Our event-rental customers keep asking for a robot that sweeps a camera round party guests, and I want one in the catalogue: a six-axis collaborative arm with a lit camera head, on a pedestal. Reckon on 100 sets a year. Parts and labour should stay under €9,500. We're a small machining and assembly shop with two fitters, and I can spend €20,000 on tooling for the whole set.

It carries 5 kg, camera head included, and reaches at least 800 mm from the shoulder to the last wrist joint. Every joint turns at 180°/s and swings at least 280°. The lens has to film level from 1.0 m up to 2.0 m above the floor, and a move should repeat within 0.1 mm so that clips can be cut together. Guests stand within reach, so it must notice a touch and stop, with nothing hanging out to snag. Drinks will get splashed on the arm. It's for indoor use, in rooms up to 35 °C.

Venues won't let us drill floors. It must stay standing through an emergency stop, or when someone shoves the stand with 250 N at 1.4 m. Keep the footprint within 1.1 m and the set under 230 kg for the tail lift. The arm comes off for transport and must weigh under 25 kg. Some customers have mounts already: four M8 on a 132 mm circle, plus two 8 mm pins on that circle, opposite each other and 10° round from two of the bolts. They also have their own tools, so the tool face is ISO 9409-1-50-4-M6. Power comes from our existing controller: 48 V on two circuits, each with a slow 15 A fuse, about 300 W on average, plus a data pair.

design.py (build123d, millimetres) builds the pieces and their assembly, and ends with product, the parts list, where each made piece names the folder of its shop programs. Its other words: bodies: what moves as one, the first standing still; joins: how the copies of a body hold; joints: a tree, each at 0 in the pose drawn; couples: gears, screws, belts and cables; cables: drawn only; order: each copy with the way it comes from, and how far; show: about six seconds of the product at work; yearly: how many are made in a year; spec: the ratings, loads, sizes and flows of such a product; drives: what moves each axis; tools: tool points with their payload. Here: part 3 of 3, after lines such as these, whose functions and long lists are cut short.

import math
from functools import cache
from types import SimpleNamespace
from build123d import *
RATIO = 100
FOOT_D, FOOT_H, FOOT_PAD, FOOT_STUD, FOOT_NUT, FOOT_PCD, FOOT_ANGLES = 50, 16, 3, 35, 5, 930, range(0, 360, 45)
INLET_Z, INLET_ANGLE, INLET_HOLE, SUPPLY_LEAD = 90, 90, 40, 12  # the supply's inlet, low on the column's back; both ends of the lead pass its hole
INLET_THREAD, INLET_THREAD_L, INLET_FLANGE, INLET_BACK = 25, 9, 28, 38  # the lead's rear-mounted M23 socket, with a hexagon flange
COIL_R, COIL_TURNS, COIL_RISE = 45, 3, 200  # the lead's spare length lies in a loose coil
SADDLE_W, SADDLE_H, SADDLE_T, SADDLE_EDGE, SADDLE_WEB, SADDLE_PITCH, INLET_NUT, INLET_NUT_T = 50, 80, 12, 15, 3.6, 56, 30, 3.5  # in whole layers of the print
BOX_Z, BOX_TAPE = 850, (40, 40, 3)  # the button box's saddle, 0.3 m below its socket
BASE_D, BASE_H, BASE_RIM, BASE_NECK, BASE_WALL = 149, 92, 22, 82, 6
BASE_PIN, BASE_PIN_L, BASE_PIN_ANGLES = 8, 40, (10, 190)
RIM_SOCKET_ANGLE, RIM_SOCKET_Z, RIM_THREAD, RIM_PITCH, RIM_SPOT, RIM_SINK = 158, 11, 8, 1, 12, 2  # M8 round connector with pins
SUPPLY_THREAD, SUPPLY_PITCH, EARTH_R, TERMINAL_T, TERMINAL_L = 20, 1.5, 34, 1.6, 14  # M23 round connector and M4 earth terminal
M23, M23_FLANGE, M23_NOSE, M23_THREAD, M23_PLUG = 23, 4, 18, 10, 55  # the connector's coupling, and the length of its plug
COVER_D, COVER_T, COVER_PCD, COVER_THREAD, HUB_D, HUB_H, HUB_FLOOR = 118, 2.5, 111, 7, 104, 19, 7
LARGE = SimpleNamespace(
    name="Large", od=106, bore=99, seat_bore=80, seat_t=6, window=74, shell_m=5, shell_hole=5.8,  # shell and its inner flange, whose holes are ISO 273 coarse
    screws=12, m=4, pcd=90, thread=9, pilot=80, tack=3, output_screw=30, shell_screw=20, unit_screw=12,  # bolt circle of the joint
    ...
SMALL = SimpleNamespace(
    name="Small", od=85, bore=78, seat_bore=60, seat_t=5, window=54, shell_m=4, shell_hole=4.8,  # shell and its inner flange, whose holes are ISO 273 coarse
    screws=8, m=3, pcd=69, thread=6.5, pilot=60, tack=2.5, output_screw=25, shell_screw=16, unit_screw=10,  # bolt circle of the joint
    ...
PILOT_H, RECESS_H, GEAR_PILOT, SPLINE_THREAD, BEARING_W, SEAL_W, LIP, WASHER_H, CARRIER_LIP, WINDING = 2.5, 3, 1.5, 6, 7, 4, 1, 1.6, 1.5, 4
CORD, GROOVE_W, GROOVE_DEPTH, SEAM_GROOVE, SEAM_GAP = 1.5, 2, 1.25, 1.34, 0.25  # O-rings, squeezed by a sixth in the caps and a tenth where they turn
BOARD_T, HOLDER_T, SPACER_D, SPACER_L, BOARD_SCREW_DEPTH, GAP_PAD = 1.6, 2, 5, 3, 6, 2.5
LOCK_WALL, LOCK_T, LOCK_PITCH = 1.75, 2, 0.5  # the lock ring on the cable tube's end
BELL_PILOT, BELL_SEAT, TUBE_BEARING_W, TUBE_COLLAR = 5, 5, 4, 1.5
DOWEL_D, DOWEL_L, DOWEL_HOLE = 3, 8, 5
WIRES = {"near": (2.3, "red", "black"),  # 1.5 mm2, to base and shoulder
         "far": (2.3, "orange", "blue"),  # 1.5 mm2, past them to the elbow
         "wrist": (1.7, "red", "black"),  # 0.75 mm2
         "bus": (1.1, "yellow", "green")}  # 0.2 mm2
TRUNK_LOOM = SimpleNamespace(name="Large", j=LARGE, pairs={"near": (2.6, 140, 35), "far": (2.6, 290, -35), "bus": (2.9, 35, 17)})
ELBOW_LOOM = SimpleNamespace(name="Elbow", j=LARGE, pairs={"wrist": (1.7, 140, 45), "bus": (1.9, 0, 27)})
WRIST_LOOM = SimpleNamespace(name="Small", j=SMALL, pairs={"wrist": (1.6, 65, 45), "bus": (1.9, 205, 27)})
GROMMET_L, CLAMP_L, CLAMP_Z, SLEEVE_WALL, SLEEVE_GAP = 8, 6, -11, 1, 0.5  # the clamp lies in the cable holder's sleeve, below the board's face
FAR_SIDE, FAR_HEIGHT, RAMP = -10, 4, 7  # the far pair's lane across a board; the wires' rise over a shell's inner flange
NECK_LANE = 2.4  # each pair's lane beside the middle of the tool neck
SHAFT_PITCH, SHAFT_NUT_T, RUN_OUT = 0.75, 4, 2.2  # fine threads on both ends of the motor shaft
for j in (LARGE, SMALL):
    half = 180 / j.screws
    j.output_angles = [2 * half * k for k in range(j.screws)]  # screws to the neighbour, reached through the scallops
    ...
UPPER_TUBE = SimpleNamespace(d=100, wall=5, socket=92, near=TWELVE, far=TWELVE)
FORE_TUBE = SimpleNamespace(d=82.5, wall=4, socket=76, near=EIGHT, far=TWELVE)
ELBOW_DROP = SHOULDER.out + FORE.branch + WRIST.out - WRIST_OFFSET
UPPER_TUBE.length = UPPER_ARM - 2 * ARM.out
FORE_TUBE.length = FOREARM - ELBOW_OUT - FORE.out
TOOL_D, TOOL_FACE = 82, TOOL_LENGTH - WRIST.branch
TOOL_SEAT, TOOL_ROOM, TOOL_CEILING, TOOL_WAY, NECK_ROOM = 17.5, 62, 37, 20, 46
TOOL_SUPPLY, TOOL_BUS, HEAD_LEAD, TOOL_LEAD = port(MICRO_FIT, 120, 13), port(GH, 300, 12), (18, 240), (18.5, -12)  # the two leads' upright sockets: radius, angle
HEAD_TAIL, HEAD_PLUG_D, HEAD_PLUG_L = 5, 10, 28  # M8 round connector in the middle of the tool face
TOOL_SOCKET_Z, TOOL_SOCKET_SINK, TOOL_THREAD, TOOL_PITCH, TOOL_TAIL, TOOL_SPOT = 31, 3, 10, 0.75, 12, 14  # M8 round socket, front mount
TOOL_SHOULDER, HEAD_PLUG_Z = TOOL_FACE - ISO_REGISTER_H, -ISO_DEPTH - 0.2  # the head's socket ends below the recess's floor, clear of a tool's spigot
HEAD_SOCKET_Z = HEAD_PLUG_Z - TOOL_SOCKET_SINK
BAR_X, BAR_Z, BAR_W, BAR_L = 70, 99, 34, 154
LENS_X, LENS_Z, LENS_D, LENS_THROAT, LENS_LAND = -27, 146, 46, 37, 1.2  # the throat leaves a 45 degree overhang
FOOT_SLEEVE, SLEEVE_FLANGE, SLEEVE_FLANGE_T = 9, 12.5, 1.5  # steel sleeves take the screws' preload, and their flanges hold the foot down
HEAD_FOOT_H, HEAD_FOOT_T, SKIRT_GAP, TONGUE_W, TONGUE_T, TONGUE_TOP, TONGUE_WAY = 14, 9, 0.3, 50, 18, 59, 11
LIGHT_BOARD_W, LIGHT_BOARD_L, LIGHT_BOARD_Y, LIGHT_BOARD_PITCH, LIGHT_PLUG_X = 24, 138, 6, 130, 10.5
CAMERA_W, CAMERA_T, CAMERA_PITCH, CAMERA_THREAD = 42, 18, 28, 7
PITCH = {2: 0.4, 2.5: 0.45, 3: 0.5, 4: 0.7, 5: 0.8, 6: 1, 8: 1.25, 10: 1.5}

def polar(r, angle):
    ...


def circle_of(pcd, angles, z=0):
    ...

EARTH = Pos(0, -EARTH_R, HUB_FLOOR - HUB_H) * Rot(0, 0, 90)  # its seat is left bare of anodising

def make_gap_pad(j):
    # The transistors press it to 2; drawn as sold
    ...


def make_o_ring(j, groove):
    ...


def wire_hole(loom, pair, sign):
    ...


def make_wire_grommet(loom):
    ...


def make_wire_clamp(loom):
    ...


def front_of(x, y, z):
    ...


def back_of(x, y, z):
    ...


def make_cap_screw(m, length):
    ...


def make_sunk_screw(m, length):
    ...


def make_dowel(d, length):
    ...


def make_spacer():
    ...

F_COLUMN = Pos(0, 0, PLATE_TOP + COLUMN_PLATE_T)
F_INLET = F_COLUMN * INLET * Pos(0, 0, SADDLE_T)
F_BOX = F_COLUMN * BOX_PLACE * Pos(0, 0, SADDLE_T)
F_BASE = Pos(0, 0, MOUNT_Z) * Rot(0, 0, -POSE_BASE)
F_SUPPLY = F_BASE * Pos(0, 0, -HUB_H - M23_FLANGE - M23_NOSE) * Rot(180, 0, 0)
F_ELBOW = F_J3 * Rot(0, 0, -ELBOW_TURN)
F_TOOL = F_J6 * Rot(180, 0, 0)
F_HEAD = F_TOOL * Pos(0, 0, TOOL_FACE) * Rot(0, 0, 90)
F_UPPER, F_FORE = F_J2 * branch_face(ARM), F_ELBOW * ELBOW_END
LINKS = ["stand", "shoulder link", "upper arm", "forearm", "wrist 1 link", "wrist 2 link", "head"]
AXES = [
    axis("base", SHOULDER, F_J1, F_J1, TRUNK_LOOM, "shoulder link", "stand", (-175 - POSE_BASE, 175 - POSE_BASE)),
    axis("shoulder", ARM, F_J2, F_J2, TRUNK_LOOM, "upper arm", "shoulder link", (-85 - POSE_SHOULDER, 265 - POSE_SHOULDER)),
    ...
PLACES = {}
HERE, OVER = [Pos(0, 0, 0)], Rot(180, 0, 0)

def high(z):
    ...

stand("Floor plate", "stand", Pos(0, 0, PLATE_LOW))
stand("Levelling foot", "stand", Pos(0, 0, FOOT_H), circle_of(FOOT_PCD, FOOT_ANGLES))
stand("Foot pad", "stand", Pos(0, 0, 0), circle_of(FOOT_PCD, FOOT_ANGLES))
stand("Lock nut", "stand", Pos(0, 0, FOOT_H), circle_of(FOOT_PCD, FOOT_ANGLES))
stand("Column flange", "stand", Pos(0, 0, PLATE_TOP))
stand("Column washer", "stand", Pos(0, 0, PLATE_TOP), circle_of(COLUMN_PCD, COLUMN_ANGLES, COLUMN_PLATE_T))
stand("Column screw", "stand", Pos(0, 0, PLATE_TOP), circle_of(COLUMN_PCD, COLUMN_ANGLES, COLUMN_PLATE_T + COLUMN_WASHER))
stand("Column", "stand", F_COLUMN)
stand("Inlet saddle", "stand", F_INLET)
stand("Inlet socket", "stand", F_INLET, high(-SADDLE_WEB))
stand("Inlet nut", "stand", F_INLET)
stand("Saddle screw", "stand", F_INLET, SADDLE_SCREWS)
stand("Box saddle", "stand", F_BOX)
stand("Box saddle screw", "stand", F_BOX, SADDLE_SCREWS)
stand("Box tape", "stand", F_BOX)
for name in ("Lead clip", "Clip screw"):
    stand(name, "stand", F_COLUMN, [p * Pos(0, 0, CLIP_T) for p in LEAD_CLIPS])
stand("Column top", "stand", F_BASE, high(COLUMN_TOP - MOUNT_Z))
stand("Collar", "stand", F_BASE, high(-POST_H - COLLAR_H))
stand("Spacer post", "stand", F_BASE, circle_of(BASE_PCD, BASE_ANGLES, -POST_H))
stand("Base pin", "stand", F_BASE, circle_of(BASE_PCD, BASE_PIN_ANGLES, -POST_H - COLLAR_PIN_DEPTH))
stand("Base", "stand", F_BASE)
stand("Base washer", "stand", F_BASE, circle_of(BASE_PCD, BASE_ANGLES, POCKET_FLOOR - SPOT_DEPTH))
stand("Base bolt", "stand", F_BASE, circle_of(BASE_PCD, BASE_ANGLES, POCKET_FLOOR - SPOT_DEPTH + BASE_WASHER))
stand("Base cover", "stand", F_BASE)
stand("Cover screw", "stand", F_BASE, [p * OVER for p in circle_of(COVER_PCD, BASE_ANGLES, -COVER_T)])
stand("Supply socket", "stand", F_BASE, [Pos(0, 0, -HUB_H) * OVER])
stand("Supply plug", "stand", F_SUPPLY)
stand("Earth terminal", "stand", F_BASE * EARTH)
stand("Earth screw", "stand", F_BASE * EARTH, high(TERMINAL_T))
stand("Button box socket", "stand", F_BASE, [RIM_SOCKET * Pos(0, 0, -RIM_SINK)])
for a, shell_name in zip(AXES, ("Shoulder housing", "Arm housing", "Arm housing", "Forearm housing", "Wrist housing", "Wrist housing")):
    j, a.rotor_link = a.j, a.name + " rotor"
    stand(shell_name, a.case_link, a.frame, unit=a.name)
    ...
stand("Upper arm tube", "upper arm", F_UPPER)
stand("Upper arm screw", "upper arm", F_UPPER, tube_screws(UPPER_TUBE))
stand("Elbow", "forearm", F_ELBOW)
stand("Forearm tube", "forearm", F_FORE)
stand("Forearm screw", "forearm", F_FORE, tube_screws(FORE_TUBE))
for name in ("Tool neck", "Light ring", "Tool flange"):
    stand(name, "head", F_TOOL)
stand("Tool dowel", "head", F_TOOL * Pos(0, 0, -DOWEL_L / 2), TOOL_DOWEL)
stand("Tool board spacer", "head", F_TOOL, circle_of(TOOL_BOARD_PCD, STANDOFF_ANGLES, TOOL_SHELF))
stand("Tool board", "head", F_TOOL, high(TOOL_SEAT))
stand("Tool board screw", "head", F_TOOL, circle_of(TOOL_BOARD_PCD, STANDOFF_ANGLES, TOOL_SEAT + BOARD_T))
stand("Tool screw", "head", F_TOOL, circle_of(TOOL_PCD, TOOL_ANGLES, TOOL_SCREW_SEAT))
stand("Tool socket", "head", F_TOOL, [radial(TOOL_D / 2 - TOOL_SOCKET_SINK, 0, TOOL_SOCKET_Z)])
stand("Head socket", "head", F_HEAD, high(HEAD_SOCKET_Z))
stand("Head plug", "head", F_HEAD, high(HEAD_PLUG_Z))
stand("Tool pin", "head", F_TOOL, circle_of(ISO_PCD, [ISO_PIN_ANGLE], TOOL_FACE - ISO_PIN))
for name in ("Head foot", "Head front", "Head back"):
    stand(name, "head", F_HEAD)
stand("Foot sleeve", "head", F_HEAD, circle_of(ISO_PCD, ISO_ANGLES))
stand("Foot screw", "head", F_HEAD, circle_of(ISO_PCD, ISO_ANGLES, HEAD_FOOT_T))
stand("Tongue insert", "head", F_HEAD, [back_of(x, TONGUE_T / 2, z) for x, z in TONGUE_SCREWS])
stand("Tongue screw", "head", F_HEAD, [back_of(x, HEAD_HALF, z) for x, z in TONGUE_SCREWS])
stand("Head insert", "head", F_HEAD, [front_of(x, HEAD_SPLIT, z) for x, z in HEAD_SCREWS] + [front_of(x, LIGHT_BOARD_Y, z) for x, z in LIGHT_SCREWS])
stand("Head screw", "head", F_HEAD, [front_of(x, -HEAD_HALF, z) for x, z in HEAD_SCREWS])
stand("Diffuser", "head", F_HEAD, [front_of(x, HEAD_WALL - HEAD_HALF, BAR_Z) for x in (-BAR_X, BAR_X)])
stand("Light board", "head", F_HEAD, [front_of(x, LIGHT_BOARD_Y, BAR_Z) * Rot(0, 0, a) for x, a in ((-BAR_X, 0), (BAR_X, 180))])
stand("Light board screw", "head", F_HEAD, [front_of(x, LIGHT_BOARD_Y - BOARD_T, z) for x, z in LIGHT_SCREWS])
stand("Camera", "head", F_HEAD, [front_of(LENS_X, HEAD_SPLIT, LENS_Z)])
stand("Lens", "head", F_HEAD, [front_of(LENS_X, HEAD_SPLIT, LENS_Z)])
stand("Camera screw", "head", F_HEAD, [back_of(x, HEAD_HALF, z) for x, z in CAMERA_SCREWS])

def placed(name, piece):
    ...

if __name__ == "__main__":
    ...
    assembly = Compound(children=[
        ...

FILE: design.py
        *placed("Small seam seal", make_o_ring(SMALL, SEAM_GROOVE)),  # Small seam seal
        *placed("Small cap seal", make_o_ring(SMALL, GROOVE_DEPTH)),  # Small cap seal
        *placed("Small wire grommet", make_wire_grommet(WRIST_LOOM)),  # Small wire grommet
        *placed("Small wire clamp", make_wire_clamp(WRIST_LOOM)),  # Small wire clamp
        *placed("Small gap pad", make_gap_pad(SMALL)),  # Small gap pad
        *placed("Small board spacer", make_spacer()),  # Small board spacer
        *placed("Small dowel", make_dowel(DOWEL_D, DOWEL_L)),  # Small dowel
        *placed("Small output screw", make_cap_screw(SMALL.m, SMALL.output_screw)),  # Small output screw
        *placed("Small flange screw", make_sunk_screw(SMALL.tack, 12)),  # Small flange screw
        *placed("Small spline screw", make_cap_screw(SMALL.m, SMALL.spline_screw)),  # Small spline screw
        *placed("Small carrier screw", make_cap_screw(SMALL.m, SMALL.unit_screw)),  # Small carrier screw
        *placed("Small housing screw", make_cap_screw(SMALL.shell_m, SMALL.shell_screw)),  # Small housing screw
        *placed("Small brake screw", make_cap_screw(3, 25)),  # Small brake screw
        *placed("Small reader screw", make_sunk_screw(2, 5)),  # Small reader screw
        *placed("Small board screw", make_cap_screw(2.5, 12)),  # Small board screw
    ])


# ================================================================ the product's data
def copies(name, unit=None):
    return [f"{name}-{k + 1}" for k, (_, own, _) in enumerate(PLACES[name]) if unit in (None, own)]


def point(frame, x=0, y=0, z=0):
    return (frame * Pos(x, y, z)).position


def way(frame, sign=1):
    return (point(frame, z=1) - point(frame)) * sign


def female(m, places, depth, pitch=None):
    return [{"male": False, "d": m, "pitch": pitch or PITCH[m], "from": point(p), "to": point(p, z=-depth)} for p in places]


def male(d, pitch, start, end):
    return [{"male": True, "d": d, "pitch": pitch, "from": [0, 0, start], "to": [0, 0, end]}]


def made(name, material, finish):
    return {name: {"folder": name.lower().replace(" ", "_"), "material": material, "finish": finish}}


def bought(name, finish, material, grams, **more):
    return {"bought": name, "finish": finish, "material": material, "grams": grams, **more}


WHITE, BLACK, BLUE = "#e4e2dc paint", "#1c1c1e paint", "#5ba7d6 plastic"
STEEL, WROUGHT, CAST = "mild steel S235", "aluminium 6061-T6", "aluminium A356"
FREE_STEEL = "free-cutting steel 11SMnPb30"
SHAFT_STEEL = "alloy steel 42CrMo4"  # as sold, 30 HRC: a lip seal runs on it, and it grows with its bearings when warm
pieces = {}
for names, material, finish in (
        (("Floor plate", "Column flange", "Column", "Column top"), STEEL, BLACK), (("Collar",), WROUGHT, "#303134 paint"),
        (("Spacer post",), FREE_STEEL, "blackened steel"),
        (("Base", "Shoulder housing", "Arm housing", "Elbow", "Forearm housing", "Wrist housing"), CAST, WHITE),
        (("Upper arm tube", "Forearm tube"), WROUGHT, WHITE), (("Base cover", "Tool neck", "Tool flange"), WROUGHT, "aluminium"),
        (("Light ring",), "acrylic", "#cfe0ff plastic"), (("Diffuser",), "acrylic", "#eceef0 plastic"), (("Tool board",), "FR4", "green"),
        (("Light board",), "FR4", "white"), (("Head foot",), "PA12", "black plastic"), (("Inlet saddle", "Box saddle", "Lead clip"), "PETG", "black plastic"),
        (("Head front", "Head back"), "PETG", "#2e3034 plastic")):
    for name in names:
        pieces |= made(name, material, finish)
FOOT = f"levelling foot with anti-slip pad, fixed base M10 x {FOOT_STUD}, base {FOOT_D}, 300 kg"
M23_CONTACTS = "48 V, four power contacts of 30 A with earth, bus and signal pins"
M8_SOCKET = "circular connector M8 A, {} pins, panel, front mount, 30 V, 1.5 A"
SPACER = bought(f"round spacer {SPACER_D} x 2.7 x {SPACER_L}, brass", "brass", "brass", 0.35)
pieces |= {
    "Levelling foot": bought(FOOT, "zinc steel", "zinc steel", 105, threads=male(10, 1.5, 0, FOOT_STUD)), "Foot pad": bought(FOOT, "black rubber", "rubber NBR", 7),
    "Lock nut": {"bought": "ISO4035 M10"}, "Earth screw": {"bought": "ISO4762 M4x8"}, "Earth terminal": bought("bare ring terminal 2.5 mm2, M4", "tin", "copper, tinned", 1.2),
    "Column washer": {"bought": "ISO7089 M10"}, "Column screw": {"bought": "ISO4762 M10x30", "finish": "blackened steel"}, "Base washer": {"bought": "ISO7089 M8"},
    "Base bolt": {"bought": "ISO4762 M8x85", "finish": "zinc steel"}, "Cover screw": {"bought": "ISO4762 M3x8"},
    "Base pin": {"bought": f"ISO2338 {BASE_PIN}x{BASE_PIN_L}"}, "Saddle screw": {"bought": "ISO10642 M4x16", "finish": "blackened steel"},
    "Box saddle screw": {"bought": "ISO10642 M4x16", "finish": "blackened steel"}, "Clip screw": {"bought": "ISO10642 M4x12", "finish": "blackened steel"},
    "Box tape": bought("self-adhesive reclosable tape {} x {} x {}".format(*BOX_TAPE), "black plastic", "polypropylene", 3),
    "Supply socket": bought(f"power socket, circular connector M23 hybrid, panel, {M23_CONTACTS}, potted leads", "nickel", "brass", 60,
                            threads=male(SUPPLY_THREAD, SUPPLY_PITCH, 0, -HUB_FLOOR) + male(M23, 1, M23_FLANGE + M23_NOSE - M23_THREAD, M23_FLANGE + M23_NOSE)),
    "Supply plug": bought(f"power plug, circular connector M23 hybrid, on a lead, {M23_CONTACTS}", "nickel", "brass", 110, threads=female(M23, HERE, M23_THREAD, 1)),
    "Inlet socket": bought(f"power socket, circular connector M23 hybrid, rear mount, on a lead, {M23_CONTACTS}", "nickel", "brass", 110,
                           threads=male(INLET_THREAD, SUPPLY_PITCH, 0, INLET_THREAD_L)),
    "Inlet nut": bought(f"gland lock nut M{INLET_THREAD} x 1.5, {INLET_NUT} across flats", "nickel", "brass", 8, threads=female(INLET_THREAD, high(INLET_NUT_T), INLET_NUT_T, SUPPLY_PITCH)),
    "Button box socket": bought("circular connector M8 A, 4 pins, male, panel thread M8 x 1, potted leads, 30 V, 3 A", "nickel", "brass", 6, threads=male(RIM_THREAD, RIM_PITCH, 0, -5)),
    "Tool socket": bought(M8_SOCKET.format(8), "blackened steel", "brass", 6, threads=male(TOOL_THREAD, TOOL_PITCH, 0, -TOOL_TAIL)),
    "Head socket": bought(M8_SOCKET.format(6), "nickel", "brass", 4, threads=male(TOOL_THREAD, TOOL_PITCH, 0, -HEAD_TAIL) + female(8, high(TOOL_SOCKET_SINK), 3, 1)),
    "Head plug": bought("plug, circular connector M8 A, 6 pins, with moulded leads, 30 V, 1.5 A", "black plastic", "brass and polyurethane", 6, threads=male(8, 1, 0, -3)),
    "Upper arm screw": {"bought": "ISO10642 M3x8", "finish": "blackened steel"}, "Forearm screw": {"bought": "ISO10642 M3x8", "finish": "blackened steel"},
    "Tool dowel": {"bought": f"ISO2338 {DOWEL_D}x{DOWEL_L}"}, "Tool board spacer": SPACER,
    "Tool board screw": {"bought": "ISO4762 M2.5x10"}, "Tool screw": {"bought": "ISO4762 M4x30"}, "Tool pin": {"bought": "ISO2338 6x12"},
    "Foot sleeve": bought(f"knurled flanged compression limiter M6, 6.6 x {FOOT_SLEEVE} x {HEAD_FOOT_T}, flange {SLEEVE_FLANGE}", "zinc steel", STEEL, 2.8),
    "Foot screw": {"bought": "ISO4762 M6x18", "finish": "blackened steel"}, "Tongue insert": {"bought": "INSERT M4x8"},
    "Tongue screw": {"bought": "ISO10642 M4x12", "finish": "blackened steel"}, "Head insert": {"bought": "INSERT M2.5x5"},
    "Head screw": {"bought": "ISO10642 M2.5x10", "finish": "blackened steel"}, "Light board screw": {"bought": "ISO4762 M2.5x6"},
    "Camera screw": {"bought": "ISO10642 M3x12", "finish": "blackened steel"},
    "Camera": bought("camera module 4K 120 fps with radio link, 24 V 3 W", "dark grey paint", "aluminium", 55,
                     threads=female(3, [Pos(s * CAMERA_PITCH / 2, 0, -CAMERA_T) * OVER for s in (-1, 1)], CAMERA_THREAD)),
    "Lens": bought("camera module 4K 120 fps with radio link, 24 V 3 W", "#05060a plastic", "glass", 1)}

# rated and peak: at the joint, N m. Rated is the gear's; the drivers hold the peak under the gear's 204 and 54. The motors are wound for 3000 rpm.
# The large gear is the high-torque set, good for a mean of 140; at 70 % efficiency its motor gives 122 all day, and 150 at 18 A.
# Stretched out level, the shoulder holds 80 N m with the head, within its rating, and 120 with 5 kg in all. The elbow holds 55 and the wrist 10.
# static: the output bearing's load rating in kN. It bears a moment of that times half its race: 460 and 185 N m, where 125 and 20 are asked at rest.
LARGE.data = SimpleNamespace(gear="high-torque slim hat component set 25", rated=87, peak=150, motor=1.75, amps=14, peak_amps=18, brake=2, static=12,
                             bearing="thin section bearing 30 x 42 x 7, radial, clearance C3, 2.9 kN", flanges=("steel C45", "blackened steel"), preload=75,
                             grams=dict(outer=285, inner=165, hat=75, spline=185, wave=150, stack=285, copper=74, rotor=137, brake=280, disc=23, motor_ring=10, output_ring=15, tube_bearing=5.4))
SMALL.data = SimpleNamespace(gear="slim hat component set 17", rated=24, peak=28, motor=0.42, amps=4.4, peak_amps=4.4, brake=0.5, static=6.6,
                             bearing="thin section bearing 20 x 32 x 7, radial, 6804 with clearance C3", flanges=(WROUGHT, "aluminium"), preload=50,
                             grams=dict(outer=175, inner=95, hat=42, spline=108, wave=52, stack=69, copper=43, rotor=44, brake=145, disc=11, motor_ring=7, output_ring=6.5, tube_bearing=3))
for j in (LARGE, SMALL):
    d, g = j.data, j.data.grams
    gear = f"strain wave reducer, {d.gear}, {RATIO} to 1, {d.rated} N m"
    roller = f"bolted crossed roller bearing {j.register} x {j.flange_d} x {j.spline_z - j.hat_z + GEAR_PILOT:g}, sealed, static {d.static} kN"
    motor = f"frameless torque motor {j.stator_d} x {j.stack}, bore {j.rotor_bore}, {d.motor} N m, 48 V {d.amps} A, 3000 rpm, with thermistor"
    brake = f"spring-applied brake {d.brake} N m, 24 V 6 W, hollow, {j.brake_d} x {j.brake_t}"
    encoder = f"dual magnetic ring encoder {j.motor_ring} and {j.output_ring}, absolute 20 bit, 5 V"
    steady = f"thin section bearing {j.tube_journal} x {j.tube_bearing} x {TUBE_BEARING_W}, radial"
    seal = {"bought": f"ORING {j.bore - 2 * CORD:g}x{CORD}", "material": "rubber NBR"}  # greased; a little stretched in its groove
    for name, material, finish in (("output flange", *d.flanges), ("cable tube", WROUGHT, "aluminium"), ("gear plate", *d.flanges), ("motor carrier", WROUGHT, "aluminium"),
                                   ("end bell", WROUGHT, "aluminium"), ("motor shaft", SHAFT_STEEL, "bright steel"), ("drive board", "FR4", "green"),
                                   ("shaft nut", FREE_STEEL, "blackened steel"), ("encoder hub", FREE_STEEL, "blackened steel"),
                                   ("cable holder", "PA12", "white plastic"), ("cap", "acetal (POM)", BLUE)):
        pieces |= made(f"{j.name} {name}", material, finish)
    for name, threads in (("motor shaft", [male(j.shaft_thread, SHAFT_PITCH, *ends)[0] for ends in j.shaft_threads]), ("cable tube", male(j.tube_journal, LOCK_PITCH, *j.tube_thread)),
                          ("shaft nut", female(j.shaft_thread, high(SHAFT_NUT_T), SHAFT_NUT_T, SHAFT_PITCH)),
                          ("encoder hub", female(j.shaft_thread, high(j.shaft_end), j.shaft_end - j.hub_thread_z, SHAFT_PITCH))):
        pieces[f"{j.name} {name}"]["threads"] = threads
    pieces |= {f"{j.name} {name}": entry for name, entry in {
        "flexspline": bought(gear, "bright steel", "alloy steel", g["hat"]), "circular spline": bought(gear, "grey steel", "ductile iron", g["spline"]),
        "wave generator": bought(gear, "bright steel", "bearing steel", g["wave"]),
        "output bearing outer ring": bought(roller, "bright steel", "bearing steel", g["outer"], threads=female(j.tack, [p * OVER for p in circle_of(j.pcd, j.tack_angles, j.hat_z)], 7)),
        "output bearing inner ring": bought(roller, "bright steel", "bearing steel", g["inner"], threads=female(j.m, circle_of(j.spline_pcd, j.land_angles, j.spline_z), SPLINE_THREAD)),
        "stator": bought(motor, "steel", "laminated silicon steel", g["stack"]), "windings": bought(motor, "copper", "copper, potted", g["copper"]),
        "rotor": bought(motor, "nickel", "steel ring with neodymium magnets", g["rotor"]),
        "brake": bought(brake, "zinc steel", STEEL, g["brake"]), "brake disc": bought(brake, "black linings", "steel hub with linings", g["disc"]),
        "encoder reader": bought(encoder, "green", "FR4", round(j.reader_d ** 2 / 500)), "motor encoder ring": bought(encoder, "dark grey steel", "steel with magnet track", g["motor_ring"]),
        "output encoder ring": bought(encoder, "dark grey steel", "steel with magnet track", g["output_ring"]),
        "shaft bearing inner ring": bought(d.bearing, "bright steel", "bearing steel", 9), "shaft bearing outer ring": bought(d.bearing, "bright steel", "bearing steel", 14),
        "tube bearing inner ring": bought(steady, "bright steel", "bearing steel", round(g["tube_bearing"] / 3, 1)),
        "tube bearing outer ring": bought(steady, "bright steel", "bearing steel", round(g["tube_bearing"] * 2 / 3, 1)),
        "shaft seal": bought(f"rotary shaft seal {j.journal} x {j.seal_od} x {SEAL_W}, nbr", "black rubber", "rubber NBR", 3),
        "nose seal": bought(f"rotary shaft seal {j.nose} x {j.nose_seal} x {j.nose_seal_w}, nbr", "black rubber", "rubber NBR", j.nose / 10),
        "wave washer": bought(f"wave spring washer {j.bearing_od - 0.4} x {j.washer_id} x {j.washer_t}, {d.preload} N", "bright steel", "spring steel", 1.2, flexible=True),
        "lock ring": bought(f"slotted round lock nut M{j.tube_journal} x {LOCK_PITCH}, {j.tube_journal + 2 * LOCK_WALL} wide, {LOCK_T} thick, brass", "brass", "brass",
                            j.tube_journal / 10, threads=female(j.tube_journal, high(LOCK_T), LOCK_T, LOCK_PITCH)),
        "gap pad": bought(f"self-adhesive thermal gap pad {j.pad_l} x {j.pad_w} x {GAP_PAD}, 6 W/m K", "grey rubber", "silicone rubber", round(j.pad_l * j.pad_w / 130, 1)),
        "seam seal": seal, "cap seal": seal, "board spacer": SPACER, "dowel": {"bought": f"ISO2338 {DOWEL_D}x{DOWEL_L}"},
        "output screw": {"bought": f"ISO4762 M{j.m}x{j.output_screw}"}, "flange screw": {"bought": f"ISO10642 M{j.tack}x12"},
        "spline screw": {"bought": f"ISO4762 M{j.m}x{j.spline_screw}"}, "carrier screw": {"bought": f"ISO4762 M{j.m}x{j.unit_screw}"},
        "housing screw": {"bought": f"ISO4762 M{j.shell_m}x{j.shell_screw}"}, "brake screw": {"bought": "ISO4762 M3x25"},
        "reader screw": {"bought": "ISO10642 M2x5"}, "board screw": {"bought": "ISO4762 M2.5x12"}}.items()}
for loom in (TRUNK_LOOM, ELBOW_LOOM, WRIST_LOOM):
    for name, d, length in (("grommet", loom.j.grommet_d, GROMMET_L), ("clamp", loom.j.clamp_d, CLAMP_L)):
        pieces[f"{loom.name} wire {name}"] = bought(f"slit sealing insert {d} x {length} for {2 * len(loom.pairs)} wires, nbr", "black rubber", "rubber NBR", round(d ** 2 * length / 1200, 1))

bodies = {link: [] for link in LINKS + [a.rotor_link for a in AXES]}
for name, places in PLACES.items():
    for copy, (link, _, _) in zip(copies(name), places):
        bodies[link].append(copy)

joins = [["Column-1", "Column flange-1", "weld"], ["Column-1", "Column top-1", "weld"]]  # MAG welds
joins += [[c, "Collar-1", "press"] for c in copies("Base pin")] + [["Tool dowel-1", "Tool neck-1", "press"]]
joins += [[c, "Head foot-1", "press"] for c in copies("Tongue insert") + copies("Foot sleeve")] + [[c, "Head back-1", "press"] for c in copies("Head insert")]
joins += [[c, "Head front-1", "glue"] for c in copies("Diffuser")] + [["Light ring-1", "Tool flange-1", "glue"]]  # clear silicone
joins.append(["Box tape-1", "Box saddle-1", "glue"])
# Retaining compound fills the spigots' play and seals the tubes' seams; the radial screws draw the tubes home and carry the load without it.
joins += [[tube, end, "glue"] for tube, ends in (("Upper arm tube-1", copies("Arm housing")), ("Forearm tube-1", ["Elbow-1", "Forearm housing-1"])) for end in ends]
joints, couples, drives, unit_steps, closing = [], [], [], {}, []


def put(names, direction, travel=40):
    return {"put": names, "from": direction, "travel": travel}


def one_by_one(name, first, last):
    return [put([c], way(p), 14) for c, (_, _, p) in list(zip(copies(name), PLACES[name]))[first:last]]


for a, parent, child in zip(AXES, LINKS, LINKS[1:]):
    c = {name[len(a.j.name) + 1:]: copies(name, a.name) for name in PLACES if name.startswith(a.j.name + " ")}
    c |= {name: copies(f"{a.loom.name} {name}", a.name) for name in ("wire grommet", "wire clamp")}
    a.shell = next(copy for name in PLACES if name.endswith("housing") for copy in copies(name, a.name))
    a.copies, back, front = c, way(a.frame), way(a.frame, -1)
    joins += [[first, c[second][0], how] for name, second, how in (
        ("cable tube", "output flange", "glue"), ("wire grommet", "cable tube", "press"), ("wire clamp", "cable holder", "press"),
        ("dowel", "output flange", "press"), ("nose seal", "output flange", "press"), ("gap pad", "end bell", "glue"),
        ("shaft seal", "gear plate", "press"), ("stator", "motor carrier", "glue"), ("rotor", "motor shaft", "glue"),
        ("shaft bearing inner ring", "motor shaft", "press"), ("motor encoder ring", "encoder hub", "glue")) for first in c[name]]
    joins.append([c["cap"][0], a.shell, "snap"])
    joints += [{"name": a.name, "type": "hinge", "on": parent, "moves": child, "at": point(a.frame), "axis": back, "range": a.limits},
               {"name": a.name + " motor", "type": "hinge", "on": a.case_link, "moves": a.rotor_link, "at": point(a.frame), "axis": back}]
    couples.append({"follows": a.name + " motor", "drive": a.name, "ratio": RATIO if a.case_link == child else -RATIO,
                    "between": c["wave generator"] + c["flexspline"], "unit": True})
    drives.append({"joint": a.name, "by": c["stator"] + c["rotor"], "rated": a.j.data.rated, "peak": a.j.data.peak, "speed": 180, "brake": True})
    front_bearing, rear_bearing = zip(c["shaft bearing inner ring"], c["shaft bearing outer ring"])
    unit_steps[a.name] = [
        {"group": a.name + " shaft", "steps": [{"put": c["motor shaft"]}, put(c["rotor"], front, 70), put(front_bearing, front, 45)]},
        {"group": a.name + " plate", "steps": [{"put": c["gear plate"]}, put(c["shaft seal"], front, 10), put(c["wave washer"], back, 15),
                                                 put([f"@{a.name} shaft"], back), put(c["wave generator"], front, 25), put(c["shaft nut"], front, 15)]},
        {"group": a.name + " hub", "steps": [{"put": c["encoder hub"]}, put(c["motor encoder ring"], back, 10)]},
        {"group": a.name + " carrier", "steps": [{"put": c["motor carrier"]}, put(c["stator"] + c["windings"], front)]},
        {"group": a.name + " flange", "steps": [{"put": c["output flange"]}, put(c["cable tube"], front, 125), put(c["nose seal"], back, 110),
                                                  put(c["dowel"], front, 10), put(c["seam seal"], front, 10)]},
        {"group": a.name + " bell", "steps": [{"put": c["end bell"]}, put(c["encoder reader"], front), put(c["reader screw"], front), put(c["gap pad"], back, 10)]},
        {"group": a.name + " unit", "steps": [  # the rear bearing is pressed on while the shaft's nose is still open to an anvil
            {"put": c["output bearing outer ring"] + c["output bearing inner ring"]}, put(c["flexspline"], front), put(c["circular spline"], back, 20),
            put([f"@{a.name} plate"], back), put(c["spline screw"], back, 25), put([f"@{a.name} carrier"], back, 80), put(c["carrier screw"], back, 15), put(rear_bearing, back),
            put(c["brake"] + c["brake disc"], back), put([f"@{a.name} hub"], back, 15), put([f"@{a.name} flange"], front, 125), put(c["flange screw"], front, 15),
            put(c["output encoder ring"], back, 15), put([f"@{a.name} bell"], back), put(c["brake screw"], back, 35),
            put(c["tube bearing inner ring"] + c["tube bearing outer ring"], back, 10), put(c["lock ring"], back, 10), put(c["board spacer"], back, 10), put(c["drive board"], back, 10),
            put(c["cable holder"], back, 15), put(c["board screw"], back, 15), put(c["wire grommet"], front, 20)]}]
    closing += [put(c["wire clamp"], back, 15), {"group": a.name + " cap", "steps": [{"put": c["cap"]}, put(c["cap seal"], front, 15)]}, put([f"@{a.name} cap"], back, 15)]


def onto_neighbour(a):
    return [put([f"@{a.name} unit"], way(a.frame), 15), put(a.copies["output screw"], way(a.frame), 100)]


def shell_over(a):
    """The unit stands on the arm, and its shell comes over it."""
    return [*unit_steps[a.name], *onto_neighbour(a), put([a.shell], way(a.frame), 130), put(a.copies["housing screw"], way(a.frame), 90)]


def into_shell(a, neighbour):
    """The shell stands on the arm, and the unit comes in with the next link on its output."""
    return [*unit_steps[a.name], {"group": a.name + " with link", "steps": [{"put": [neighbour]}, *onto_neighbour(a)]},
            put([f"@{a.name} with link"], way(a.frame, -1), 130), put(a.copies["housing screw"], way(a.frame), 90)]


ABOVE, BELOW, AHEAD, BEHIND = [0, 0, 1], [0, 0, -1], way(F_HEAD * front_of(0, 0, 0)), way(F_HEAD * back_of(0, 0, 0))
order = [
    {"group": "column", "steps": [{"put": ["Column flange-1"]}, put(["Column-1"], ABOVE), put(["Column top-1"], ABOVE)]},
    *[{"group": foot, "steps": [{"put": [foot, pad]}, put([nut], ABOVE)]} for foot, pad, nut in zip(copies("Levelling foot"), copies("Foot pad"), copies("Lock nut"))],
    {"put": ["Floor plate-1"]}, *[put(["@" + foot], BELOW) for foot in copies("Levelling foot")], put(["@column"], ABOVE),
    put(copies("Column washer"), ABOVE), put(copies("Column screw"), ABOVE),
    {"group": "collar", "steps": [{"put": ["Collar-1"]}, put(copies("Base pin"), ABOVE)]}, put(["@collar"], ABOVE), put(copies("Spacer post"), ABOVE),
    {"group": "cover", "steps": [{"put": ["Base cover-1"]}, put(["Supply socket-1"], BELOW), put(["Earth terminal-1"], ABOVE), put(["Earth screw-1"], ABOVE)]},
    {"group": "base", "steps": [{"put": ["Base-1"]}, *one_by_one("Button box socket", 0, 1), put(["@cover"], BELOW), put(copies("Cover screw"), BELOW),
                                put(["Supply plug-1"], BELOW)]},  # mated on the bench; its lead is let down the column ahead of the base
    put(["@base"], ABOVE, 110), put(copies("Base washer"), ABOVE, 70), put(copies("Base bolt"), ABOVE, 160),
    # The lead's socket is drawn out through the column's hole, and saddle and nut go on it there. With the nut undone, the arm lifts off with its lead.
    {"group": "inlet", "steps": [{"put": ["Inlet socket-1"]}, put(["Inlet saddle-1"], way(F_INLET), 50), put(["Inlet nut-1"], way(F_INLET))]},
    put(["@inlet"], way(F_INLET), 50), put(copies("Saddle screw"), way(F_INLET)),
    put(["Box saddle-1"], way(F_BOX)), put(copies("Box saddle screw"), way(F_BOX)), put(["Box tape-1"], way(F_BOX)),
    put(copies("Lead clip"), way(F_BOX)), put(copies("Clip screw"), way(F_BOX)),
    *shell_over(AXES[0]), *shell_over(AXES[1]),
    put(["Upper arm tube-1"], way(F_UPPER)), *one_by_one("Upper arm screw", 0, 12), put([AXES[2].shell], way(F_UPPER)), *one_by_one("Upper arm screw", 12, 24),
    *into_shell(AXES[2], "Elbow-1"),
    put(["Forearm tube-1"], way(F_FORE)), *one_by_one("Forearm screw", 0, 8), put([AXES[3].shell], way(F_FORE)), *one_by_one("Forearm screw", 8, 20),
    *into_shell(AXES[3], AXES[4].shell), *into_shell(AXES[4], AXES[5].shell), *into_shell(AXES[5], "Tool neck-1"),
    put(["Tool dowel-1"], way(F_TOOL)), put(copies("Tool board spacer"), way(F_TOOL)), put(["Tool board-1"], way(F_TOOL)), put(copies("Tool board screw"), way(F_TOOL)),
    {"group": "tool flange", "steps": [{"put": ["Tool flange-1"]}, put(["Light ring-1"], way(F_TOOL, -1)), *one_by_one("Tool socket", 0, 1), *one_by_one("Head socket", 0, 1)]},
    put(["@tool flange"], way(F_TOOL)), put(copies("Tool screw"), way(F_TOOL)), put(["Tool pin-1"], way(F_TOOL)), put(["Head plug-1"], way(F_TOOL)),
    {"group": "foot", "steps": [{"put": ["Head foot-1"]}, put(copies("Tongue insert"), BEHIND), put(copies("Foot sleeve"), way(F_TOOL))]},
    put(["@foot"], way(F_TOOL)), put(copies("Foot screw"), way(F_TOOL), 70),
    {"group": "tray", "steps": [{"put": ["Head back-1"]}, put(copies("Head insert"), AHEAD), put(copies("Light board"), AHEAD),
                                put(copies("Light board screw"), AHEAD), put(["Camera-1", "Lens-1"], AHEAD), put(copies("Camera screw"), BEHIND)]},
    put(["@tray"], BEHIND, 70), put(copies("Tongue screw"), BEHIND),
    {"group": "face", "steps": [{"put": ["Head front-1"]}, put(copies("Diffuser"), AHEAD)]},
    put(["@face"], AHEAD, 60), put(copies("Head screw"), AHEAD), *closing]


def cable(d, finish, route):
    """A wire along (link, point) corners, bent at a little over three diameters."""
    through, radius = [], 3.1 * d
    for k, (link, here) in enumerate(route):
        before = (here - route[k - 1][1]).normalized() if k else (route[1][1] - here).normalized()
        after = (route[k + 1][1] - here).normalized() if k + 1 < len(route) else before
        reach = radius * math.tan(math.radians(before.get_angle(after)) / 2)
        through += [[link, here - before * reach, before], [link, here + after * reach, after]] if reach > 0.05 else [[link, here, after]]
    return {"d": d, "finish": finish, "through": through}


def in_case(a, corners, angle=0):
    return [(a.case_link, point(a.case * Rot(0, 0, angle), *corner)) for corner in corners]


def own_lead(a, socket, side, low, end_r, end_z):
    """A lead of motor, brake or encoder lies in the notches of board and bell, so that the wired unit passes its shell's inner flange."""
    (r, end), top = (math.sqrt(v ** 2 - side ** 2) for v in (a.j.lead_r, end_r)), a.j.board_z + BOARD_T + socket.z
    return in_case(a, [(socket.mouth - socket.depth, side, top), (r, side, top), (r, side, low), (end, side, end_z)], socket.angle)


def over_rim(a, side, top):
    """Over the board's rim, and down beside the end bell."""
    x = math.sqrt(a.j.annulus ** 2 - side ** 2)
    return in_case(a, [(x, side, top), (x, side, a.j.brake_top - 4)])


def from_outer(a, pair, sign):
    """From a contact of a socket that faces outward."""
    socket = a.j.outer_bus if pair == "bus" else a.j.outer
    side, top = socket.side + sign * socket.pitch / 2, a.j.board_z + BOARD_T + socket.z
    return in_case(a, [(socket.mouth - socket.depth, side, top)]) + over_rim(a, side, top)


def from_inner(a, pair, sign):
    """From a contact of a socket that faces the centre, to above the clamp."""
    socket = a.j.inner_bus if pair == "bus" else a.j.wrist if a.loom is ELBOW_LOOM else a.j.inner
    side, top = -sign * socket.pitch / 2, a.j.board_z + BOARD_T + socket.z
    return in_case(a, [(socket.mouth + socket.depth, side, top), (socket.mouth - 4, side, top)], socket.angle) + in_case(a, [(*wire_hole(a.loom, pair, sign), top + HOLDER_T)])


def past_board(a, sign):
    """The far pair crosses the boards of base and shoulder without touching them: from the clamp to the rim."""
    side, top = FAR_SIDE + 1.5 * sign, a.j.board_z + BOARD_T + FAR_HEIGHT
    return in_case(a, [(*wire_hole(a.loom, "far", sign), top), (a.j.board_hole / 2 + 3, side, top)]) + over_rim(a, side, top)


def down_tube(a, pair, sign):
    """Through the clamp, down the cable tube in a slack wave, and through the grommet; only this length twists."""
    j, hole, (r, angle, spread) = a.j, wire_hole(a.loom, pair, sign), a.loom.pairs[pair]
    top, low = j.board_z + BOARD_T + CLAMP_Z - 3, j.grommet_z + GROMMET_L + 2
    waves = [(link, point(a.case * Pos(j.wave * way_out, 0, top + (low - top) * part), *polar(r, angle - sign * spread + a.twist * part)))
             for link, way_out, part in ((a.case_link, 1, 0.25), (a.output_link, -1, 0.75))]
    return in_case(a, [(*hole, top)]) + waves + [(a.output_link, point(a.bundle, *hole, z)) for z in (low, j.grommet_z - 3)]


def up_from_branch(a, route):
    """Leads a wire on from the next joint's grommet, over the shell's inner flange and up beside the motor."""
    _, side, z = point(a.case.inverse(), *route[-1][1])
    x = a.j.annulus + z - a.h.branch
    return route + in_case(a, [(x, side, z + RAMP), (x, side, a.h.branch + 3 * RAMP)])


def into_branch(a, pair, sign):
    """Down beside the motor and into an arm tube; the bus lies over the power pair."""
    row, side = static_lay(pair, sign)
    return in_case(a, [(a.j.annulus + row, side, a.h.branch + z) for z in (12 + row, row)])


def static_lay(pair, sign):
    return 2.6 * (pair == "bus"), sign * (WIRES[pair][0] + 0.6) / 2


def along_upper_arm(pair, sign):
    """From the shoulder's rim to the elbow's board."""
    row, side = static_lay(pair, sign)
    tube = [("upper arm", point(F_UPPER, *xy, UPPER_TUBE.length * part)) for xy, part in (((-row, side), 0.1), ((-2 * row - 1.5 * side, 0), 0.5), ((-row, -side), 0.9))]
    return into_branch(J2, pair, sign) + tube + (from_outer(J3, pair, sign) + into_branch(J3, pair, sign))[::-1]


def along_forearm(pair, sign):
    """From the elbow's grommet to the first wrist board."""
    (row, side), (x, y, _) = static_lay(pair, sign), point(F_ELBOW.inverse() * J3.bundle, *wire_hole(ELBOW_LOOM, pair, sign))
    tube = [("forearm", p) for p in (point(F_ELBOW, x, y, x - ELBOW_DROP), point(F_FORE, 2 * row + 1.5 * side, 0, FORE_TUBE.length / 2), point(F_FORE, row, side, FORE_TUBE.length - 30))]
    return tube + (from_outer(J4, pair, sign) + into_branch(J4, pair, sign))[::-1]


def to_tool_board(pair, sign):
    """From the last grommet to a socket of the tool board, which faces the centre; the two pairs pass each other in the neck."""
    socket = TOOL_BUS if pair == "bus" else TOOL_SUPPLY
    side, top = -sign * socket.pitch / 2, TOOL_BOARD_TOP + socket.z
    route = [(0, side - NECK_LANE, 9), (2, side, 14), (2, side, top), (socket.mouth + socket.depth, side, top)]
    return [("head", point(F_TOOL * Rot(0, 0, socket.angle), *corner)) for corner in route]


def to_supply_socket(route):
    x, y, _ = point(F_BASE.inverse(), *route[-1][1])
    return route + [("stand", point(F_BASE, x, y, SUPPLY_BACK))]


# Rails: two circuits of 48 V from the controller through inlet, column lead and supply socket, each on two 30 A contacts and behind a slow 15 A fuse.
# The controller also holds the braking resistor, which keeps the rails under 54 V. Its emergency button and the lidar brake the drives on a ramp;
# then two contactors open both rails, and all brakes close. Earth has its own screw.
# A large drive takes 15 A at full torque and speed, and a wrist drive 2.6 A. All plugs bear these peaks together, with no limit in the controller:
#   near rail, 1.5 mm2 on XT30 plugs (15 A, 30 A at peak): the base's board, which passes 15 A on to the shoulder's; 30 A at peak.
#   far rail, 1.5 mm2 on XT30 plugs: past base and shoulder, with a coupling beside each end bell, to the elbow's board; 24 A at peak.
#   wrist rail, 0.75 mm2 on Micro-Fit plugs (8.5 A), behind a slow 8 A fuse on the elbow's board: three wrist drives and the tool board; 7.5 A at rated torque, 8.5 A at peak.
# A CAN pair runs from board to board.
# Each drive board makes 5 V and 3.3 V, and feeds its motor by three phase leads (14 A, 18 A at peak; wrist 4.4 A), its brake by two leads (24 V by PWM, 0.25 A)
# and its encoder reader by a flat cable (5 V, 0.1 A); it reads the winding's thermistor. The button box's four wires only pass from its socket to the supply socket.
# The tool board ends the bus and makes 24 V, 1.5 A: 0.25 A for the light boards, 0.13 A for the camera, and 1 A behind a resettable fuse for the tool socket.
# In each joint a clamp on the case and a grommet in the output grip the wires, so that no twist or pull reaches a plug. The plugs pass the bores before
# these slit inserts go in; the small holders are threaded on their looms beforehand. The wires are drawn to the contacts without plugs and couplings
cables = []
J1, J2, J3, J4, J5, J6 = AXES
TOOL_BOARD_TOP, SUPPLY_BACK = TOOL_SEAT + BOARD_T, HUB_FLOOR - HUB_H
for pair, (d, *colours) in WIRES.items():
    for sign, colour in zip((1, -1), colours):
        down = {a.name: from_inner(a, pair, sign) + down_tube(a, pair, sign) for a in AXES if pair in a.loom.pairs and pair != "far"}
        routes = [up_from_branch(a, down[b.name]) + from_outer(a, pair, sign)[::-1] for a, b in ((J1, J2), (J5, J4), (J6, J5)) if b.name in down]
        if pair == "far":
            first, second = (past_board(a, sign)[::-1] + down_tube(a, pair, sign) for a in (J1, J2))
            routes = [along_upper_arm(pair, sign)[::-1] + up_from_branch(J1, second) + to_supply_socket(first)]
        if pair in ("near", "bus"):
            routes.append(to_supply_socket(down["base"]))
        if pair in ("wrist", "bus"):
            routes += [down["elbow"] + along_forearm(pair, sign), down["tool"] + to_tool_board(pair, sign)]
        if pair == "bus":
            routes.append(from_outer(J2, pair, sign) + along_upper_arm(pair, sign))
        cables += [cable(d, colour + " plastic", route) for route in routes]
for a in AXES:
    j, end_turns = a.j, a.j.stack_z + a.j.stack + 2.5
    winding = (end_turns + 5, j.stator_d / 2 - j.rim, end_turns)
    for d, finish, socket, sides, ends in (
            (j.lead, "blue silicone", j.motor, (-j.motor.pitch, 0, j.motor.pitch), winding), (0.8, "white silicone", j.sensor, (-1, 1), winding),
            (0.8, "red silicone", j.brake, (-0.5, 0.5), (j.brake_z + 10, j.brake_d / 2, j.brake_z + 8)),
            (1, "white plastic", j.encoder, (0,), (j.reader_z + BOARD_T / 2, j.reader_d / 2, j.reader_z + BOARD_T / 2))):
        cables += [cable(d, finish, own_lead(a, socket, socket.side + side, *ends)) for side in sides]
# The head's leads lie in a loop, so that it lifts far enough for fingers to undo its plug; those of the tool flange's sockets let it stand beside the board.
LOOP_TOP, LOOP_LOW = LENS_Z - CAMERA_W / 2 - 6, TONGUE_TOP + 8
head_leads = [(finish, [(2.2 * hand, y, LOOP_TOP), (16 * hand, y, LOOP_TOP), (16 * hand, y, LOOP_LOW), (50.5 * hand, y, LOOP_LOW), (50.5 * hand, y, BAR_Z + rise),
                        (hand * (BAR_X - LIGHT_PLUG_X + 2), 2.2, BAR_Z + rise)])
              for hand in (-1, 1) for finish, y, rise in (("red plastic", 2.2, 0.7 * hand), ("black plastic", 0.8, -0.7 * hand))]
head_leads += [(finish, [(x, -1.5, LOOP_TOP - x), (x - 10, -1.5, LOOP_TOP - x), (x - 10, -1.5, LOOP_LOW - x), (LENS_X - x, -1.5, LOOP_LOW - x), (LENS_X - x, -1.5, LENS_Z - CAMERA_W / 2)])
               for finish, x in (("red plastic", -0.7), ("black plastic", 0.7))]
cables += [cable(1, finish, [("head", point(F_HEAD, *p)) for p in ((*ends[0][:2], HEAD_PLUG_Z + HEAD_PLUG_L), *ends)]) for finish, ends in head_leads]
cables += [cable(1.8, "black plastic", [("head", point(F_TOOL, *polar(r, angle), z)) for r, angle, z in route]) for route in (
    [(0, 0, TOOL_FACE + HEAD_SOCKET_Z - HEAD_TAIL), (0, 0, 29.5), (26, 75, 29.5), (27, 170, 33), (*HEAD_LEAD, 33), (*HEAD_LEAD, TOOL_BOARD_TOP + 3)],
    [(TOOL_D / 2 - TOOL_SOCKET_SINK - TOOL_TAIL, 0, TOOL_SOCKET_Z), (9, 0, TOOL_SOCKET_Z), (27, 268, 35), (29, 315, 35), (*TOOL_LEAD, 34), (*TOOL_LEAD, TOOL_BOARD_TOP + 3)])]
# The column's lead is bought with both ends fitted. It is 0.4 m longer than its way, so that its socket comes well out of the column.
coil = [(*polar(COIL_R, 60 * k), INLET_Z + COIL_RISE * (4 + k) / 6) for k in range(6 * COIL_TURNS + 1)]
column_lead = [(0, 0, INLET_Z), (0, 0, INLET_Z + 80), *coil, (0, 0, coil[-1][2] + 80)]
cables += [
    cable(SUPPLY_LEAD, "black rubber", [("stand", p) for p in (point(F_INLET, z=-SADDLE_WEB - INLET_BACK), *[point(F_COLUMN, *p) for p in column_lead], point(F_SUPPLY, z=M23_PLUG))]),
    cable(2.4, "black plastic", [("stand", point(F_BASE * Rot(0, 0, RIM_SOCKET_ANGLE), r, 0, z))
                                 for r, z in ((BASE_D / 2 - RIM_SINK - 5, RIM_SOCKET_Z), (6, RIM_SOCKET_Z), (6, SUPPLY_BACK))]),
    cable(2.4, "green plastic", [("stand", point(F_BASE * EARTH, *corner)) for corner in (
        (TERMINAL_L - 3, 0, 2.1), (TERMINAL_L + 8, 0, 2.1), (TERMINAL_L + 8, 0, 19), (EARTH_R + 2, -7, 19), (EARTH_R + 2, -7, 0))])]

product = {
    "name": "Six-axis camera robot on a pedestal",
    "yearly": 100,
    "pieces": pieces, "bodies": bodies, "joins": joins, "joints": joints, "couples": couples, "drives": drives, "cables": cables, "order": order,
    "tools": [{"on": "Tool flange-1", "at": point(F_HEAD), "payload_kg": 5}],
    "show": [
        {"light": True, "seconds": 0.4},
        {"move": {"base": -90, "shoulder": 45, "elbow": -55, "wrist 1": -20, "wrist 2": 15, "tool": 60}, "seconds": 1.6},
        {"move": {"base": 95, "shoulder": 60, "elbow": -85, "wrist 1": -35, "wrist 2": -20, "tool": -70}, "seconds": 2.2},
        {"move": {"base": 30, "shoulder": 15, "elbow": -45, "wrist 1": -45, "wrist 2": 10, "tool": -20}, "seconds": 1.2},
        {"move": {a.name: 0 for a in AXES}, "seconds": 1}],
    # The 5 kg of payload include the head's 0.7 kg. grams: the arm's 22 kg, with an estimate of 178 kg for the stand and 0.7 kg for the head.
    # The stand rights itself with 835 N m, where a brake that drops in asks 560 at most; its rubber pads hold 550 N m about the column, against 200.
    # The arm is sealed against splashes from the base's grommet to the tool's; the base's skirt is open below and the head is vented, so the set is for indoors.
    "spec": {"grams": 200700, "volts": 48, "watts": 300, "mates": [["Base-1", "PCD 132"], ["Tool flange-1", "PCD 50"]]},
}
